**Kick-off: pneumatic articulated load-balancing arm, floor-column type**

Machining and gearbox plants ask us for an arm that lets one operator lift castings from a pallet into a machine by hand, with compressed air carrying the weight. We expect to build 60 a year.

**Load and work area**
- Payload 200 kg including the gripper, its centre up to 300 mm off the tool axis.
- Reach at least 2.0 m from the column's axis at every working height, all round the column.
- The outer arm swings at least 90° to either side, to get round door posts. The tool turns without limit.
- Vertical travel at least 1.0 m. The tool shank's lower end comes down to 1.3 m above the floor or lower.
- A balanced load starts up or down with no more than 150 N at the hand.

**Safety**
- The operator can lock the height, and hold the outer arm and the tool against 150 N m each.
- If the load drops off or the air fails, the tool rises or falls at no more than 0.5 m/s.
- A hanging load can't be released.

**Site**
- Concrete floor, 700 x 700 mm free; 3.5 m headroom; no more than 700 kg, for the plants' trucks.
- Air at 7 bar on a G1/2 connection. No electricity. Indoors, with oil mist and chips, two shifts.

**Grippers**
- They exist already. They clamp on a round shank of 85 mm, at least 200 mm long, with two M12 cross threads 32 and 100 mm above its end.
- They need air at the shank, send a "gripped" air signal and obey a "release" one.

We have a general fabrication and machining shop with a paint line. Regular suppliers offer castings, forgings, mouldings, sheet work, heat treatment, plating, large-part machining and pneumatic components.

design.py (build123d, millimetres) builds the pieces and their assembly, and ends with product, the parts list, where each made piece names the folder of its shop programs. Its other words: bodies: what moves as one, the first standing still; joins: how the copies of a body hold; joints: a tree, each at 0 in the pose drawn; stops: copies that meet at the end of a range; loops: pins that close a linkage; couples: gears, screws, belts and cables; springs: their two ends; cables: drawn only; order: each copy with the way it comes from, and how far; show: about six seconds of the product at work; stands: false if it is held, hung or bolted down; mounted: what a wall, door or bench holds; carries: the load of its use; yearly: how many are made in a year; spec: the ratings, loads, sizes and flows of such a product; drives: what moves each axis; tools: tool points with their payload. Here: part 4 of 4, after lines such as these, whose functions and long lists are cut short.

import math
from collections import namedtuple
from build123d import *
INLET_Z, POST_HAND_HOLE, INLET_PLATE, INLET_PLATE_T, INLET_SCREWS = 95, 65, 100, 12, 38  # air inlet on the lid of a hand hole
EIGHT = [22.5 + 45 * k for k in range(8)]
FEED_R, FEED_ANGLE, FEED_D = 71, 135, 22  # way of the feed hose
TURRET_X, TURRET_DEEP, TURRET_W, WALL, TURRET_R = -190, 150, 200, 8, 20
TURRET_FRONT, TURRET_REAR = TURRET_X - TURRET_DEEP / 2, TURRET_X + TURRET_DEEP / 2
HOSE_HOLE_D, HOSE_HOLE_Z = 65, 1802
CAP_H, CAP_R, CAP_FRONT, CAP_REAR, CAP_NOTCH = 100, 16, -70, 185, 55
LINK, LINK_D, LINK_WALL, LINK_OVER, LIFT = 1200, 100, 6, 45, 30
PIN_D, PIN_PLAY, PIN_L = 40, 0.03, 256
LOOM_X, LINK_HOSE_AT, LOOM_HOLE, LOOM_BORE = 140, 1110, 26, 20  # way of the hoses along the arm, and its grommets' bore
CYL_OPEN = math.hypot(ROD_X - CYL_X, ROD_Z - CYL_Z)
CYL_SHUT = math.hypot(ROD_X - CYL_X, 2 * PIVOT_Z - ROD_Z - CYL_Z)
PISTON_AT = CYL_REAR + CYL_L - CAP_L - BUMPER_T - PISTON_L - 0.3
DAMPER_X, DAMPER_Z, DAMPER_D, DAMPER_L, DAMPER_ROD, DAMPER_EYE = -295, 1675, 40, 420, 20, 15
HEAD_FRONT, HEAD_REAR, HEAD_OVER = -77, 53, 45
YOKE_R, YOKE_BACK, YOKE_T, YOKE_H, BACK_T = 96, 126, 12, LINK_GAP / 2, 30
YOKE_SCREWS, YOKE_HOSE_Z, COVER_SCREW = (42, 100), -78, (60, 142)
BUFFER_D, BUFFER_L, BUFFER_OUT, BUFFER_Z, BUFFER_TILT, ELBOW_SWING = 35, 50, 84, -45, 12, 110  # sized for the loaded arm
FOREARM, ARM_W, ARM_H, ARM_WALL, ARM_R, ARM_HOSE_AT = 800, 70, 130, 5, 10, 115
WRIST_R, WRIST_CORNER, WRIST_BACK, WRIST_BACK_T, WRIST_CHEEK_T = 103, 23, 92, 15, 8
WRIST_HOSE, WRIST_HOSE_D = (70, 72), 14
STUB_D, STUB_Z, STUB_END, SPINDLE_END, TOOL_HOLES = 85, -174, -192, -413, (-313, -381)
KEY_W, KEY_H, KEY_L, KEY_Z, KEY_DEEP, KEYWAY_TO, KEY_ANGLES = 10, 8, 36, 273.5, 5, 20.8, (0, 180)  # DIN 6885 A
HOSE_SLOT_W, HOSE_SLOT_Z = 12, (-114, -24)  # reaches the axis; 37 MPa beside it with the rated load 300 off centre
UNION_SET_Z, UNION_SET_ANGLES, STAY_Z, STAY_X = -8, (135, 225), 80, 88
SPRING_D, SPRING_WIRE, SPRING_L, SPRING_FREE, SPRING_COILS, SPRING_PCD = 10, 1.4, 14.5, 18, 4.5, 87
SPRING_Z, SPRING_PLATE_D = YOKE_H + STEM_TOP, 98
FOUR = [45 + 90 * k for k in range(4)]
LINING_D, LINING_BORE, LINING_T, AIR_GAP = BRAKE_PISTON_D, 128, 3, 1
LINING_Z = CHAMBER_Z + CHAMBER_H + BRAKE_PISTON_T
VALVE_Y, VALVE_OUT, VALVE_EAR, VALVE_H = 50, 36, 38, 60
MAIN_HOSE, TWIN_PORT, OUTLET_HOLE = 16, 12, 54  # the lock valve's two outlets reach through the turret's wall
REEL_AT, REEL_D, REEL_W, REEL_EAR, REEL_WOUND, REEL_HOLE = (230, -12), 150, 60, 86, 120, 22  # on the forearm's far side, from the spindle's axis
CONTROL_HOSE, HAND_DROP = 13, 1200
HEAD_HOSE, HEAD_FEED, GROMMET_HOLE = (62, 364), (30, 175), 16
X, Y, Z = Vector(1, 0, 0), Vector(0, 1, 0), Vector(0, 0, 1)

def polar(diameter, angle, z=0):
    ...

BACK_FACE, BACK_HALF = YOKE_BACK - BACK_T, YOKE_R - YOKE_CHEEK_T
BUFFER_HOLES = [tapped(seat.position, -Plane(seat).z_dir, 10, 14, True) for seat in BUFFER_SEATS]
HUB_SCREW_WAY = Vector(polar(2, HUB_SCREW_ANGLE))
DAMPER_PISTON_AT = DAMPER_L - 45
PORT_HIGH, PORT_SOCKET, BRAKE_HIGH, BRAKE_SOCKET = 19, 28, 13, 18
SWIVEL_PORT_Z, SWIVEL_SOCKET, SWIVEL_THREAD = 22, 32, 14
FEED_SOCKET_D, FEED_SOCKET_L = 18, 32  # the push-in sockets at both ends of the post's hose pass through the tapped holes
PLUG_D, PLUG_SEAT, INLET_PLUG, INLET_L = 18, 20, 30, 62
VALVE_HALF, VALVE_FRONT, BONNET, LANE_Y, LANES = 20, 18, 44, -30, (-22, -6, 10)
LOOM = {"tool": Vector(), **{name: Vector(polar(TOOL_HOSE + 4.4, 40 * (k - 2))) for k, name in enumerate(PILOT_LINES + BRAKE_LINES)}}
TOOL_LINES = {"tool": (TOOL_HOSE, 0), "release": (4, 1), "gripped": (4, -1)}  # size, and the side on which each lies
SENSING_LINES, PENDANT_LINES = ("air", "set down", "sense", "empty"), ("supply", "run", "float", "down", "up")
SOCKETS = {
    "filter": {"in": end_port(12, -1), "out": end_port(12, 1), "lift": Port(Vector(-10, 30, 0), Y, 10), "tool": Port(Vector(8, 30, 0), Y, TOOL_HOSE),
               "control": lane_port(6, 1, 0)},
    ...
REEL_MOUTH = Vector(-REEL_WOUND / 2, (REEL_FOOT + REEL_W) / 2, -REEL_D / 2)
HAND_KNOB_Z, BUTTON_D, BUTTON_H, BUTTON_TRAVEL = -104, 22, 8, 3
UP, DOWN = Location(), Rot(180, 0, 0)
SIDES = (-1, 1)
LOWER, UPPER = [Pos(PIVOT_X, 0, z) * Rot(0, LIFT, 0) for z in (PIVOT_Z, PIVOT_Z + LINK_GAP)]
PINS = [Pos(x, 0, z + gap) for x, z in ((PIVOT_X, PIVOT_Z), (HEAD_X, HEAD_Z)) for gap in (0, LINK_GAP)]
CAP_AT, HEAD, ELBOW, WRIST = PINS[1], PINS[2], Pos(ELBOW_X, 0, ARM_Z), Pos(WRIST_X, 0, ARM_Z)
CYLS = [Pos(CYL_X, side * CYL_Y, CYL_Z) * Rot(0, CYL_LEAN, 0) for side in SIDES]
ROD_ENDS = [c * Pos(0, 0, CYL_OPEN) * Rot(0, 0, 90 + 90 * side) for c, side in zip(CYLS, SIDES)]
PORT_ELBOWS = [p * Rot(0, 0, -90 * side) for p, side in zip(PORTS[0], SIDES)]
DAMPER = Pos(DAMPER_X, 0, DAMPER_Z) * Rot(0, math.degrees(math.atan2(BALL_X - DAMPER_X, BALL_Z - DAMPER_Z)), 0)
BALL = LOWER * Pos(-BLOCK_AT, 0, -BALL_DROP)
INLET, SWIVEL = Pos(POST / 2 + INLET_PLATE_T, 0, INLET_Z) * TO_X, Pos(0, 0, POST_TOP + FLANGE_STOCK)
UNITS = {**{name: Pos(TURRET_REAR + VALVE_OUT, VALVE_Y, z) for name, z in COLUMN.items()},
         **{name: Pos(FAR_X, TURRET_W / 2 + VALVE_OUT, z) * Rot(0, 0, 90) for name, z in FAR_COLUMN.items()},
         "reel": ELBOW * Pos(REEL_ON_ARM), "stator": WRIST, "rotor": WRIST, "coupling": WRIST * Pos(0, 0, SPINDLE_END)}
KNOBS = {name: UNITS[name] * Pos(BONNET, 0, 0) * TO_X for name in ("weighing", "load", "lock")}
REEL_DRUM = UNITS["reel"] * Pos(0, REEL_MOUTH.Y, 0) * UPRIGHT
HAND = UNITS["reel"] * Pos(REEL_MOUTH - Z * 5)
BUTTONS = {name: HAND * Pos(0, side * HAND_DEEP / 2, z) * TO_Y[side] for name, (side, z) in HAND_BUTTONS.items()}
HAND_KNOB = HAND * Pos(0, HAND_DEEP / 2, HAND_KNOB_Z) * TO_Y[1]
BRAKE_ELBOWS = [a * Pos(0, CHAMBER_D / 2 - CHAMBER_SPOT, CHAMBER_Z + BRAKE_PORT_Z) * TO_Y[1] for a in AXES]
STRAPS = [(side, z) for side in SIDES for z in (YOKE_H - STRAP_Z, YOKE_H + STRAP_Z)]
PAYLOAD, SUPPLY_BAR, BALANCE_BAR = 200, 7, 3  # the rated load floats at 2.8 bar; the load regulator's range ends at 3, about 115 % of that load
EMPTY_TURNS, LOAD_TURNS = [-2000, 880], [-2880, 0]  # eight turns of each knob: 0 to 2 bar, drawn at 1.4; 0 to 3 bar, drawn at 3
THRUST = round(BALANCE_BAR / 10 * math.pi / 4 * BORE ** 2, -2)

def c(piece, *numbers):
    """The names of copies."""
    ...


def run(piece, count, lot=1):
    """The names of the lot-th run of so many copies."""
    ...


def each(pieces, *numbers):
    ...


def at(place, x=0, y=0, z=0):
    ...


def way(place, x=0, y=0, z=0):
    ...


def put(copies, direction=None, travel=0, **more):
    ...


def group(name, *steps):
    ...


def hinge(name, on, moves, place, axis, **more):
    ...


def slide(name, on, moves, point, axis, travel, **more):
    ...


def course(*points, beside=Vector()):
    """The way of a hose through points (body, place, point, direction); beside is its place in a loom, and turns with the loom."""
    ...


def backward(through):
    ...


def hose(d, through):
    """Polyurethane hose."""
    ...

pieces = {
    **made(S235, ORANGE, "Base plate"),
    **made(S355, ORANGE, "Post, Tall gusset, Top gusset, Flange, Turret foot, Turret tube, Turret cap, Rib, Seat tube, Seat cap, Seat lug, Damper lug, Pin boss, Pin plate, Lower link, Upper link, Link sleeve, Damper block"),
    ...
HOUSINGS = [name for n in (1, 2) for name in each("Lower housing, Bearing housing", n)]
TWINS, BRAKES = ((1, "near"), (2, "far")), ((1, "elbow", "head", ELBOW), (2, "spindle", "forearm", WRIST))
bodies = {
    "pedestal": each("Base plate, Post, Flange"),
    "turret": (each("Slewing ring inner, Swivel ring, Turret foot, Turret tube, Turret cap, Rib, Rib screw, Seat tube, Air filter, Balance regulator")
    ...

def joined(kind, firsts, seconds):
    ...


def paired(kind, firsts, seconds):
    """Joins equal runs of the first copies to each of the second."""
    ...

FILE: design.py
# MAG fillet welds; their toes at the tall gussets' tips are ground. Each pair of pin bosses is welded on a mandrel with a spacer between them,
# by bevel welds that are dressed flush. Pedestal and turret are stress-relieved at 600 C before the ring's seats and the pin bosses are cut;
# the turret's four lugs go on after the furnace. The port bosses are TIG-welded with 5356 filler before the barrels are threaded and honed.
joins = (
    joined("weld", c("Post"), each("Base plate, Flange")) + joined("weld", run("Tall gusset", 4), each("Base plate, Post"))
    + joined("weld", run("Top gusset", 4), each("Post, Flange"))
    + joined("weld", each("Turret tube, Rib, Seat tube"), c("Turret foot"))
    + joined("weld", each("Rib, Seat tube, Turret cap") + run("Damper lug", 2), c("Turret tube"))
    + joined("weld", c("Rib"), c("Turret cap")) + joined("weld", each("Seat lug, Seat cap", 1, 2), c("Seat tube"))
    + paired("weld", run("Pin boss", 8), each("Turret tube, Turret cap, Head tube, Head tube"))
    + joined("weld", c("Link sleeve", 1, 3) + each("Trunnion, Damper block"), c("Lower link"))
    + joined("weld", c("Link sleeve", 2, 4), c("Upper link"))
    + [j for yoke in ("Yoke", "Wrist") for j in joined("weld", run(f"{yoke} plate", 2), c(f"{yoke} back") + run(f"{yoke} cheek", 2))
       + joined("weld", run(f"{yoke} cheek", 2), c(f"{yoke} back"))]
    + joined("weld", c("Forearm tube"), each("Hub, Wrist back")) + paired("weld", run("Port boss", 4), run("Barrel", 2))
    + paired("press", run("Needle bearing", 8), run("Link sleeve", 4)) + paired("press", run("Thrust ring", 8), run("Link sleeve", 4))
    + paired("press", run("Pin seal", 8), run("Thrust ring", 8)) + paired("clamp", run("Clamp collar", 8), run("Link pin", 4))
    + paired("press", run("Foot bearing", 2), run("Seat lug", 2)) + paired("press", run("Eye bush", 2), run("Rod eye", 2))
    + paired("press", run("Rod bush", 2), run("Front cap", 2)) + paired("press", run("Rod wiper", 2), run("Front cap", 2))
    + paired("glue", c("Bumper", 1, 3, 2, 4), each("Rear cap, Front cap", 1, 2)) + paired("glue", run("Lining", 2), run("Brake piston", 2))
    + paired("press", run("Bearing cup", 4), HOUSINGS) + paired("press", run("Shaft seal", 4), HOUSINGS)
    + paired("press", run("Stub seal", 2), run("Seal cover", 2)) + paired("press", run("Torque pin", 8), run("Brake chamber", 2))
    + paired("press", c("Bearing cone", 1, 3), each("Elbow shaft, Spindle")))


def both_sides(piece, first, travel, count=1):
    """Copies that come in from the near and then from the far side."""
    return [put(c(piece, *range(first + k * count, first + (k + 1) * count)), Y * side, travel) for k, side in enumerate(SIDES)]


def link_steps(*pins):
    steps = [put(c("Bearing spacer", *pins), -Y, 90)]
    for k, side in [(2 * n - (side < 0), side) for n in pins for side in SIDES]:
        steps += [put(c("Needle bearing", k), Y * side, 35), group(f"thrust ring {k}", put(c("Thrust ring", k)), put(c("Pin seal", k), Y * -side, 10)),
                  put([f"@thrust ring {k}"], Y * side, 15)]
    return steps


def pin_steps(window, *pins):
    """window: the side from which the shims are slid in beside the link."""
    steps = [put([name for n in pins for name in run("Link shim", 2, n)], window, 100), put(c("Link pin", *pins), -Y, PIN_L + 10),
             put(c("Pin nipple", *pins), Y, 15)]
    return steps + [step for n in pins for step in both_sides("Clamp collar", 2 * n - 1, 45) + [put(run("Link pin screw", 2, n), X, 350)]]


def yoke_steps(yoke):
    return [put(c(f"{yoke} plate", 1), -Z, 20), *both_sides(f"{yoke} cheek", 1, 20), put(c(f"{yoke} plate", 2), Z, 20)]


def cylinder_steps(n, side):
    place, end, name = CYLS[n - 1], ROD_ENDS[n - 1], f"{side} "
    out, back, top, under, outer = way(place, z=1), way(place, z=-1), way(place, x=1), way(place, x=-1), way(end, y=-1)
    return [
        group(name + "rear cap", put(c("Rear cap", n)), put(c("Cap O-ring", 2 * n - 1), out, 25), put(c("Bumper", 2 * n - 1), out, 10)),
        group(name + "front cap", put(c("Front cap", n)), put(c("Rod bush", n), back, 45), put(c("Rod wiper", n), out, 10),
              put(c("Cap O-ring", 2 * n), back, 25), put(c("Bumper", 2 * n), back, 10)),
        group(name + "piston", put(c("Piston rod", n)), put(c("Rod O-ring", n), back, 40), put(c("Piston", n), back, 40),
              put(c("Piston seal", n), out, 20), put(c("Guide ring", n), in_place="opened")),
        group(name + "rod end", put(c("Rod eye", n)), put(c("Eye bush", n), outer, 60), put(c("Rod saddle", n), back, 30),
              put(c("Eye screw", n), back, 75), put(c("Eye nipple", n), out, 10), put(c("Rod cheek", n), outer, 10),
              put(run("Cheek screw", 2, n), outer, 30)),
        # The piston goes in from the rear, its seal's lips trailing; the barrel is held in a split clamp while the caps are tightened.
        group(name + "cylinder", put(c("Barrel", n)), put(run("Port boss", 2, n), top, 10), put([f"@{name}piston"], back, 1100),
              put([f"@{name}rear cap"], back, 55), put([f"@{name}front cap"], out, 570), put(c("Foot fork", n), back, 10),
              put(run("Fork screw", 4, n), back, 35), put(each("Port elbow, Breather", n), top, 15),
              put([f"@{name}rod end"], out, 35), put(c("Rod lock screw", n), under, 20)),
        put([f"@{name}cylinder"], outer, 120), put(c("Trunnion washer", n), outer, 10), put(c("Trunnion screw", n), outer, 25),
    ]


def housing_steps(n):
    steps = []
    for k, side in ((2 * n - 1, -1), (2 * n, 1)):
        steps += [group(f"housing {k}", put([HOUSINGS[k - 1]]), put(c("Shaft seal", k), Z * side, 40), put(c("Bearing cup", k), Z * side, 30)),
                  put([f"@housing {k}"], path=[list(Z * -side * 20), [-200, 0, 0]])]
    return steps + [put(c("Brake foot", n), Z, 10), put(run("Housing screw", 8, n), Z, 45)]


def shaft_steps(n, shaft):  # the lower cone is pressed on by its inner ring on the bench, the shaft standing on its stub, and goes up with it
    return [group(f"shaft {n}", put(c(shaft)), put(c("Bearing cone", 2 * n - 1), Z, 480)), put([f"@shaft {n}"], -Z, 480),
            put(c("Bearing cone", 2 * n), Z, 160), put(c("Tab washer", n), Z, 130),
            put(c("Locknut", n), Z, 130), group(f"seal cover {n}", put(c("Seal cover", n)), put(c("Stub seal", n), Z, 25)),
            put([f"@seal cover {n}"], -Z, 250),
            *[put([name], path=[[0, 0, 52 if 90 < a < 270 else 160], [0, math.copysign(100, 180 - a), 0]])  # the rear ones through the cheeks' openings
              for name, a in zip(run("Seal cover screw", 8, n), EIGHT)]]


def brake_steps(n):
    return [
        group(f"brake piston {n}", put(c("Brake piston", n)), put(c("Neck O-ring", n), -Z, 15), put(c("Brake O-ring", n), -Z, 30),
              put(c("Lining", n), Z, 10)),
        group(f"chamber {n}", put(c("Brake chamber", n)), put(run("Torque pin", 4, n), Z, 40)),
        group(f"brake {n}", put(c("Brake stand", n)), put(c("Torque plate", n), Z, 60), put([f"@chamber {n}"], Z, 55),
              put(run("Chamber screw", 4, n), -Z, 50), put([f"@brake piston {n}"], Z, 50),
              put(run("Return spring", 8, n), Z, 30), put(c("Spring plate", n), Z, 15), put(c("Brake elbow", n), Y, 10)),
        group(f"drum {n}", put(c("Brake drum", n)), put(c("Brake disc", n), -Z, 45), put(run("Disc screw", 6, n), -Z, 20)),
        put(c("Brake bar", n), Z, 10), put([f"@brake {n}"], Z, 135), put(run("Bar screw", 2, n), Z, 55), put(run("Bar nut", 2, n), -Z, 15),
        put(c("Drum shim", n), Z, 45), *[put([name], polar(2, a), 10) for name, a in zip(run("Key", 2, n), KEY_ANGLES)],
        put([f"@drum {n}"], Z, 50), put(c("Drum washer", n), Z, 20), put(run("Drum screw", 2, n), Z, 40)]


order = [
    put(c("Base plate")), put(c("Post"), Z, 20), *[put(c("Tall gusset", k + 1), polar(2, a), 20) for k, a in enumerate(FOUR)],
    put(c("Flange"), Z, 20),
    *[put(c("Top gusset", k + 1), polar(2, a), 100) for k, a in enumerate(FOUR)], put(run("Levelling screw", 4), Z, 35),
    put(each("Swivel stem, Swivel ring"), Z, 40), group("inlet", put(c("Inlet plate")), put(each("Inlet valve, Inlet handle"), X, 40)),
    put(["@inlet"], X, 30), put(run("Inlet screw", 4), X, 25),
    put(each("Slewing ring outer, Slewing ring inner"), Z, 50),
    *[put(c("Flange screw", k + 1), path=[[0, 0, -60], list(polar(500, a))]) for k, a in enumerate(EIGHT)],
    group("turret", put(c("Turret foot")), put(c("Turret tube"), Z, 20), *both_sides("Pin boss", 1, 50), put(c("Seat tube"), -X, 20),
          put(c("Rib"), X, 20), put(c("Turret cap"), Z, 20), *both_sides("Pin boss", 3, 50),
          *both_sides("Seat lug", 1, 30), *both_sides("Seat cap", 1, 10), put(run("Damper lug", 2), -X, 10),
          *[put(each("Foot bearing, Foot bearing ball", n), -Y, 25) for n, _ in TWINS]),
    put(["@turret"], Z, 20), put(run("Foot screw", 6), Z, 60), put(c("Rib screw"), -Y, 15), put(each("Foot grommet, Blind plug"), Z, 30),
    put(c("Loom grommet"), -Z, 15), put(each("Air filter, Balance regulator, Brake valve"), X, 10), put(each("Lock valve, Lowering knob"), X, 20),
    put(each("Weighing valve, Regulator knob"), X, 10), put(run("Valve screw", 10), X, 110),
    put(each("Load regulator, Load knob"), Y, 10), put(each("Set-down valve, Priority valve"), Y, 10), put(c("Valve screw", *range(11, 17)), Y, 110),
    *both_sides("Pin plate", 1, 10),
    group("lower link", put(c("Lower link")), put(c("Link sleeve", 1, 3), -Y, 110), put(c("Trunnion"), -Y, 240),
          put(c("Damper block"), way(LOWER, z=-1), 15), put(c("Damper clevis"), way(LOWER, z=-1), 10),
          put(run("Clevis screw", 4), way(LOWER, z=-1), 45), *link_steps(1, 3),
          *[step for n, side in TWINS for step in cylinder_steps(n, side)]),
    group("upper link", put(c("Upper link")), put(c("Link sleeve", 2, 4), -Y, 110), *link_steps(2, 4), put(c("Loom grommet", 2), Y, 15)),
    put(["@lower link"], way(LOWER, x=-1), 140), *pin_steps(-X, 1), put(run("Foot shim", 4), way(CYLS[0], x=-1), 45),
    *both_sides("Foot pin", 1, 75), put(run("Foot pin screw", 2), way(CYLS[0], x=-1), 15),
    put(["@upper link"], way(UPPER, x=-1), 160), *pin_steps(-X, 2),
    put(run("Nut plate", 2), X, 130), *both_sides("Pin plate screw", 1, 40, 2),
    group("yoke", put(c("Yoke back")), *yoke_steps("Yoke")),
    group("head", put(c("Head tube")), *both_sides("Pin boss", 5, 50), *both_sides("Pin boss", 7, 50),
          put(c("Wall grommet") + c("Loom grommet", 4), -X, 15),
          put(c("Loom grommet", 3), X, 15), put(["@yoke"], -X, 10), put(c("Yoke centre screw"), -X, 45), put(run("Yoke screw", 4), X, 40),
          *both_sides("Strap", 1, 10, 2), *[put(c("Nut plate", k + 3), path=[[0, -45 * side, 0], [120, 0, 0]]) for k, (side, _) in enumerate(STRAPS)],
          *both_sides("Strap screw", 1, 45, 4), *both_sides("Strap bush", 1, 20, 2),
          *both_sides("Bush screw", 1, 55, 2), *housing_steps(1), *[put(c("Buffer", k + 1), -h.along, 25) for k, h in enumerate(BUFFER_HOLES)]),
    put(["@head"], -X, 120), *pin_steps(X, 3, 4),
    group("damper", put(each("Damper body, Damper rod")), put(each("Rod end, Rod end ball"), way(DAMPER, z=1), 20)),
    put(["@damper"], way(LOWER, z=-1), 40), put(c("Damper pin", 1), Y, 300),
    put(c("Damper pin", 2), path=[[0, 50, 0], list(Vector(way(CYLS[1], x=-1)) * 400)]), put(run("Pin clip", 2), -X, 20),
    group("forearm", put(c("Hub")), put(c("Forearm tube"), -X, 20), put(c("Wrist back"), -X, 10), *yoke_steps("Wrist"), put(c("Arm grommet"), -Z, 15),
          *housing_steps(2), put(c("Wrist grommet"), Z, 20)),
    put(["@forearm"], -X, 170), *shaft_steps(1, "Elbow shaft"), put(run("Hub screw", 2), HUB_SCREW_WAY, 100), *brake_steps(1),
    put(each("Union stator, Union rotor"), -X, 200), put(c("Stay screw"), X, 45), *shaft_steps(2, "Spindle"),
    *[put([name], polar(2, a), 35) for name, a in zip(run("Union screw", 2), UNION_SET_ANGLES)],
    # The coupling goes in with its three hoses on; they are drawn up through the spindle's slot, cut to length and plugged into the rotor.
    put(c("Tool coupling"), -Z, 50), put(run("Coupling screw", 2), -Z, 20),
    put(c("Wrist cover"), -Z, 600), *both_sides("Cover screw", 1, 15, 2), *brake_steps(2),
    put(each("Hose reel, Reel drum"), Y, 20), put(run("Reel screw", 2), Y, 70), put(each("Hand valve, Valve knob") + run("Valve button", 3), -Z, 30),
]

# Air: one rail, 7 bar at the G1/2 inlet valve
#   main      inlet valve -> post -> rotary joint -> filter -> balance regulator -> lock valve -> two 16 mm hoses -> hose-burst elbows -> rear chambers
#   lift      filter -> load regulator -> weighing valve -> outlet side of the lock valve
#   pilot     tank of the weighing valve -> balance regulator
#   supply    filter -> brake valve and its reservoir -> upper link -> head -> forearm -> reel -> hand valve; it feeds signals only
#   buttons   UP, DOWN and FLOAT of the hand valve -> reel -> back along the arm -> weighing valve -> pilot of the lock valve
#   run       red knob of the hand valve -> reel -> back along the arm -> brake valve -> weighing valve
#   tool      filter -> priority valve -> its own 10 mm hose along the arm -> rotary joint in the wrist -> hollow spindle -> tool coupling
#   release   set-down valve -> weighing valve -> along the arm -> rotary joint -> tool coupling -> pilot of the gripper's opening valve
#   gripped   the tool's signal that it holds its part -> tool coupling -> rotary joint -> back along the arm -> weighing valve
# The lock valve is open only while FLOAT is held. Letting go of any button leaves the cylinders' air trapped, and the arm stops on it within
# 25 mm from 0.1 m/s. UP and DOWN keep the lock valve shut, and fill or empty the cylinders through a throttle at that speed.
# DOWN goes no lower than the empty arm's 1.4 bar, which is set on the weighing valve. UP goes 0.1 bar higher, and only with the gripped signal on
# to the load regulator's pressure, which is set 0.2 bar over the part's balance. So the top stop or a snag stores 140 or 280 N at the most.
# The load is weighed at standstill: the tank takes the trapped pressure from 1.5 s after the last UP or DOWN, and only then can FLOAT seal the
# tank and open the lock valve. The balance regulator keeps that pressure, and the load is guided by hand.
# The set-down valve gives the release signal only while the cylinders are within 0.15 bar (210 N) of the empty setting. A load that is merely
# pushed on to its pallet, or hangs locked, can't be let go; DOWN must take the lift off first. With neither the gripped nor the release signal,
# as when a part slips out, the lock valve shuts and the damper holds the arm to 0.4 m/s.
# The tool gets 700 l/min at 5.5 bar, and the filter then still has 6.7. The priority valve cuts a greater draw back before the controls fall
# under 5.5 bar, and its non-return valve keeps the gripper's air if the supply fails.
# Without the run signal (knob turned, supply lost or its hose off) the buttons are dead, the lock valve is shut, and the reservoir applies both
# brakes. The lock valve's gauge shows the trapped air, and its red knob lets it out slowly. The tool and its handle are the user's.
PX, NX, PY, PZ, NZ = (1, 0, 0), (-1, 0, 0), (0, 1, 0), (0, 0, 1), (0, 0, -1)
FEED = SWIVEL * Rot(0, 0, FEED_ANGLE)


def leaving(unit, port):
    socket = SOCKETS[unit][port]
    body = {"reel": "forearm", "stator": "forearm", "rotor": "spindle", "coupling": "spindle"}.get(unit, "turret")
    return course((body, UNITS[unit], socket.at, socket.way))


def entering(unit, port):
    return backward(leaving(unit, port))


def piped(start, end, between=()):
    """A hose from one socket (unit, port) to another."""
    return hose(SOCKETS[start[0]][start[1]].hose, leaving(*start) + list(between) + entering(*end))


def main_hose(n, name):
    """Out through the turret's front and in a loose loop to a cylinder, with slack for the whole lift."""
    s, hole = SIDES[n - 1], Pos(TURRET_FRONT, 0, HOSE_HOLE_Z)
    return hose(MAIN_HOSE, leaving("lock", name) + course(
        ("turret", hole, (0, s * 14, 0), NX), ("turret", hole, (-141, s * 72, 75), (-1, s * 0.15, -0.15)),
        ("turret", hole, (-185, s * 52, -2), (0.35, -s * 0.4, -1)), (f"{name} cylinder", PORT_ELBOWS[n - 1], (PORT_SOCKET, 0, PORT_HIGH), NX)))


CAP_LOOM = [("turret", CAP_AT, (LOOM_X, VALVE_Y, -CAP_H / 2 - 2), PZ), ("turret", CAP_AT, (LOOM_X, VALVE_Y, WALL + 2 - CAP_H / 2), PZ),
            ("turret", CAP_AT, (LOOM_X - 40, 30, 0), (-1, -0.5, 0))]
# Under the upper link's sleeve the hoses lie side by side.
ABREAST = {"tool": (0, -38), **{name: (side * (6.2 + 4.1 * k), -34.6) for side, names in (
    (1, ("spindle", "supply", "release", "up", "gripped")), (-1, ("elbow", "run", "float", "down"))) for k, name in enumerate(names)}}
LINK_LOOM = [("upper link", UPPER, (-200, 0, -20), NX), ("upper link", UPPER, (70 - LINK_HOSE_AT, -20, 0), NX),
             ("upper link", UPPER, (-LINK_HOSE_AT, LINK_D / 2 - WALL, 0), PY), ("upper link", UPPER, (-LINK_HOSE_AT, LINK_D / 2 + 2, 0), PY),
             ("head", HEAD, (130, 105, 255), (1, 0, -1)),
             ("head", HEAD, (140, 60, 190), (-1, -1.5, -1)), ("head", HEAD, (HEAD_REAR + 2, *HEAD_FEED), NX),
             ("head", HEAD, (HEAD_REAR - WALL - 2, *HEAD_FEED), NX)]
ELBOW_LOOM = [("head", HEAD, (HEAD_FRONT + WALL + 2, 0, YOKE_H + YOKE_HOSE_Z), NX), ("head", ELBOW, (BACK_FACE + 2, 0, YOKE_HOSE_Z), NX),
              ("head", ELBOW, (70, 18, YOKE_HOSE_Z), (-1, 2, 0)),
              ("head", ELBOW, (5, 76, YOKE_HOSE_Z - 4), (-5, 1, -0.5)), ("head", ELBOW, (-85, 130, -100), (-3, 1, 0)),
              ("head", ELBOW, (-150, 85, -114), (0, -1, -0.15)),
              ("forearm", ELBOW, (-ARM_HOSE_AT, 0, -ARM_H / 2 - 2), PZ), ("forearm", ELBOW, (-ARM_HOSE_AT, 0, ARM_WALL + 2 - ARM_H / 2), PZ),
              ("forearm", ELBOW, (-ARM_HOSE_AT - 60, 0, 0), NX), ("forearm", WRIST, (REEL_AT[0] + 60, -15, 0), NX)]
WRIST_LOOM = [("forearm", WRIST, (WRIST_BACK + WRIST_BACK_T + 10, 0, SOCKETS["stator"]["tool"].at.Z), NX)]

def along_arm(name, *onward):
    """The way of one hose of the bundle from the turret's cap to the head, and onward."""
    return (course(*CAP_LOOM, beside=LOOM[name]) + course(("upper link", UPPER, (0, *ABREAST[name]), NX))
            + course(*LINK_LOOM, *onward, beside=LOOM[name].rotate(Axis.Y, LIFT - 90)))


def past_brake_valve(port):
    return course(("turret", UNITS["brake"], (VALVE_FRONT + 8, SOCKETS["weighing"][port].at.Y, 0), PZ))


def arched(name):
    """A hose that bows over from the top of the weighing valve to the top of the set-down valve."""
    start, end = [Vector(leaving(unit, name)[0][1]) for unit in ("weighing", "set-down")]
    return piped(("weighing", name), ("set-down", name), course(("turret", UP, (start + end) / 2 + Z * (end - start).length / 2, end - start)))


def down_the_spindle(name):
    """From the rotary joint's rotor in through the spindle's slot, and down its bore to the coupling."""
    d, side = TOOL_LINES[name]
    return piped(("rotor", name), ("coupling", name), course(("spindle", WRIST, (3 if side else 12, 2.6 * side, HOSE_SLOT_Z[0] + 8), NZ)))


cables = [
    hose(12, course(("pedestal", INLET, (0, 0, -FEED_SOCKET_L), NZ), ("pedestal", UP, (0, 0, INLET_Z + 55), PZ),
                    ("pedestal", SWIVEL, (0, 0, -FEED_SOCKET_L), PZ))),
    hose(12, course(("turret", FEED, (SWIVEL_SOCKET, 0, SWIVEL_PORT_Z), PX), ("turret", FEED, (FEED_R, 0, SWIVEL_PORT_Z + 40), PZ),
                    ("turret", FEED, (FEED_R, 0, 88), PZ)) + entering("filter", "in")),
    piped(("filter", "out"), ("balance", "in")),
    piped(("balance", "out"), ("lock", "in")),
    *[main_hose(n, side) for n, side in TWINS],
    piped(("filter", "lift"), ("load", "in")),
    piped(("load", "out"), ("weighing", "in")),
    piped(("weighing", "weigh"), ("lock", "weigh")),
    piped(("weighing", "tank"), ("balance", "pilot")),
    piped(("filter", "control"), ("brake", "in")),
    *[arched(name) for name in SENSING_LINES],
    piped(("filter", "tool"), ("priority", "in"), course(("turret", UNITS["filter"], (38, 86, 70), PZ), ("turret", UNITS["brake"], (38, 86, 0), PZ))),
    piped(("priority", "out"), ("stator", "tool"),
          course(("turret", UNITS["priority"], (-38, -76, 34), (-1, 0, 0.6))) + along_arm("tool", *ELBOW_LOOM, *WRIST_LOOM)),
    *[piped(("weighing", name), ("stator", name), past_brake_valve(name) + along_arm(name, *ELBOW_LOOM, *WRIST_LOOM)) for name in ("release", "gripped")],
    *[down_the_spindle(name) for name in TOOL_LINES],
    piped(("brake", "supply"), ("reel", "supply"), along_arm("supply", *ELBOW_LOOM)),
    hose(CONTROL_HOSE, course(("forearm", UNITS["reel"], (REEL_MOUTH.X, REEL_MOUTH.Y, 0), NZ), ("forearm", UNITS["reel"], REEL_MOUTH, NZ),
                              ("pendant", HAND, (0, 0, 0), NZ))),
    *[piped(("reel", name), ("weighing", name), backward(past_brake_valve(name) + along_arm(name, *ELBOW_LOOM))) for name in BUTTONS],
    piped(("reel", "run"), ("brake", "run"), backward(along_arm("run", *ELBOW_LOOM))),
    piped(("brake", "run out"), ("weighing", "run")),
    piped(("weighing", "open"), ("lock", "pilot")),
    hose(4, leaving("brake", "elbow") + along_arm("elbow")
         + course(("head", HEAD, (-38, 62, 250), PZ), ("head", HEAD, (-42, 62, 330), PZ),
                  ("head", HEAD, (HEAD_FRONT + WALL + 2, *HEAD_HOSE), NX), ("head", HEAD, (HEAD_FRONT - 2, *HEAD_HOSE), NX),
                  ("head", BRAKE_ELBOWS[0], (BRAKE_SOCKET, 0, BRAKE_HIGH), NX))),
    hose(4, leaving("brake", "spindle") + along_arm("spindle", *ELBOW_LOOM, *WRIST_LOOM)
         + course(("forearm", WRIST, (WRIST_BACK - 14, 30, 8), (0, 1, 0.2)), ("forearm", WRIST, (*WRIST_HOSE, 70), PZ),
                  ("forearm", WRIST, (*WRIST_HOSE, YOKE_H + 2), PZ),
                  ("forearm", BRAKE_ELBOWS[1], (BRAKE_SOCKET, 0, BRAKE_HIGH), NX))),
]

product = {
    "name": "Pneumatic articulated load-balancing arm",
    "yearly": 60,
    "pieces": pieces,
    "bodies": bodies,
    "joins": joins,
    "joints": [
        hinge("slew", "pedestal", "turret", SWIVEL, Z),
        *[hinge(f"{side} cylinder", "turret", f"{side} cylinder", CYLS[n - 1], Y) for n, side in TWINS],
        *[slide(f"{side} rod", f"{side} cylinder", f"{side} rod", at(CYLS[n - 1], z=PISTON_AT), way(CYLS[n - 1], z=1),
                [CYL_SHUT - CYL_OPEN - 0.1, 0.1]) for n, side in TWINS],
        hinge("lift", "turret", "lower link", PINS[0], Y, range=[-2 * LIFT, 0]),
        hinge("upper link", "turret", "upper link", PINS[1], Y),
        hinge("head", "lower link", "head", PINS[2], Y),
        hinge("elbow", "head", "forearm", ELBOW, Z, range=[-ELBOW_SWING, ELBOW_SWING]),
        hinge("spindle", "forearm", "spindle", WRIST, Z),
        hinge("damper", "turret", "damper", DAMPER, Y),
        slide("damper rod", "damper", "damper rod", at(DAMPER, z=DAMPER_L), way(DAMPER, z=1), [38 - DAMPER_PISTON_AT, 7]),
        *[slide(f"{axis} brake", on, f"{axis} brake piston", at(place, z=LINING_Z), Z, [0, AIR_GAP]) for _, axis, on, place in BRAKES],
        hinge("inlet valve", "pedestal", "inlet handle", INLET * Pos(0, 0, INLET_PLUG), Y, range=[0, 90], holds_by=each("Inlet valve, Inlet handle")),
        hinge("empty balance", "turret", "regulator knob", KNOBS["weighing"] * Pos(0, 0, -10), X, range=EMPTY_TURNS,
              holds_by=each("Weighing valve, Regulator knob")),
        hinge("load limit", "turret", "load knob", KNOBS["load"] * Pos(0, 0, -10), Y, range=LOAD_TURNS, holds_by=each("Load regulator, Load knob")),
        hinge("lowering valve", "turret", "lowering knob", KNOBS["lock"] * Pos(0, 0, -10), X, range=[0, 720], holds_by=each("Lock valve, Lowering knob")),
        hinge("reel", "forearm", "reel drum", REEL_DRUM, -Y, range=[0, math.degrees(2 * HAND_DROP / REEL_WOUND)], holds_by=each("Hose reel, Reel drum")),
        {"name": "pendant", "type": "cord", "on": "forearm", "moves": "pendant", "at": at(UNITS["reel"], *REEL_MOUTH), "axis": list(-Z),
         "range": [0, HAND_DROP]},
        *[slide(name, "pendant", f"{name} button", at(place, z=-10), way(place, z=-1), [0, BUTTON_TRAVEL],
                holds_by=["Hand valve-1", f"Valve button-{n}"]) for n, (name, place) in enumerate(BUTTONS.items(), 1)],
        hinge("lock", "pendant", "lock knob", HAND_KNOB * Pos(0, 0, -10), Y, range=[0, 90], holds_by=each("Hand valve, Valve knob")),
    ],
    "couples": [{"follows": "pendant", "drive": "reel", "ratio": math.radians(REEL_WOUND / 2), "drum": "Reel drum-1"}],
    "loops": [
        {"between": ["upper link", "head"], "at": at(PINS[3]), "axis": list(Y)},
        *[{"between": [f"{side} rod", "lower link"], "at": at(ROD_ENDS[n - 1]), "axis": list(Y)} for n, side in TWINS],
        {"between": ["damper rod", "lower link"], "type": "ball", "at": at(BALL), "axis": list(Y)},
    ],
    "stops": [
        {"joint": "lift", "at": 0, "between": ["Piston-1", "Bumper-2"]},
        {"joint": "lift", "at": -2 * LIFT, "between": ["Piston-1", "Bumper-1"]},
        *[{"joint": "elbow", "at": -side * (90 + BUFFER_TILT), "between": ["Forearm tube-1", name]} for side, name in zip(SIDES, run("Buffer", 2))],
        *[{"joint": f"{axis} brake", "at": lift, "between": each(pair, n)} for n, axis, _, _ in BRAKES
          for lift, pair in ((0, "Brake piston, Brake chamber"), (AIR_GAP, "Lining, Brake disc"))],
    ],
    "springs": [{"copy": name, "from": [f"{axis} brake piston", at(place, *polar(SPRING_PCD, a, SPRING_Z - SPRING_L))],
                 "to": [on, at(place, *polar(SPRING_PCD, a, SPRING_Z))]}
                for n, axis, on, place in BRAKES for name, a in zip(run("Return spring", 8, n), EIGHT)],
    # Both cylinders lift, each with its thrust at the highest balance pressure; the other three axes are moved by hand.
    "drives": [{"joint": f"{side} rod", "by": each("Barrel, Piston", n), "rated": THRUST, "peak": THRUST, "speed": 110} for n, side in TWINS],
    "tools": [{"on": "Spindle-1", "at": at(WRIST, z=SPINDLE_END), "payload_kg": PAYLOAD}],
    "carries": [{"on": c("Spindle"), "newtons": round(PAYLOAD * 9.81)}],
    "cables": cables,
    "order": order,
    "stands": False,  # eight M20 anchors of the site hold it
    "mounted": c("Base plate"),
    "show": [
        {"move": {"float": BUTTON_TRAVEL}, "seconds": 0.1},
        {"move": {"near rod": -390, "elbow": 45, "reel": 400}, "seconds": 1.4},  # down to the load, the hand valve pulled to hand
        {"move": {"float": 0, "up": BUTTON_TRAVEL}, "seconds": 0.15},
        {"move": {"near rod": -350}, "seconds": 0.4},  # the air takes up its weight
        {"move": {"up": 0, "float": BUTTON_TRAVEL}, "seconds": 0.3},  # it stands, and is weighed
        {"move": {"near rod": -150, "reel": 800, "slew": 75, "elbow": -70, "spindle": 200}, "seconds": 1.8},  # it floats, and is guided by hand
        {"move": {"float": 0, "down": BUTTON_TRAVEL}, "seconds": 0.15},
        {"move": {"near rod": -210}, "seconds": 0.55},  # set down
        {"move": {"down": 0, "lock": 90, "elbow brake": AIR_GAP, "spindle brake": AIR_GAP}, "seconds": 0.2},  # lift, elbow and spindle locked
        {"move": {"lock": 0, "elbow brake": 0, "spindle brake": 0, "float": BUTTON_TRAVEL}, "seconds": 0.2},
        {"move": {"slew": 0, "near rod": 0, "elbow": 0, "spindle": 0, "reel": 0}, "seconds": 1.5},
        {"move": {"float": 0}, "seconds": 0.1},
    ],
    "spec": {
        "grams": 510000,
        "flows": [{"of": "air", "bar": SUPPLY_BAR, "in": at(INLET, z=INLET_L - 3), "out": at(INLET, z=-9), "open": {"inlet valve": 0},
                   "shut": {"inlet valve": 90}, "bore": 8},
                  *[{"of": "air", "bar": SUPPLY_BAR, "in": at(elbow, PORT_SOCKET - 3, 0, PORT_HIGH), "out": at(place, z=PISTON_AT / 2), "bore": 12}
                    for elbow, place in zip(PORT_ELBOWS, CYLS)]],
        "mates": [["Inlet valve-1", "G1/2"]],
        "loads": [{"on": "Spindle-1", "newtons": round(PAYLOAD * 9.81), "way": [0, 0, -1], "at": at(WRIST, z=SPINDLE_END)},
                  {"in": "Barrel-1", "bar": SUPPLY_BAR}, {"in": "Brake chamber-1", "bar": SUPPLY_BAR}],
    },
}
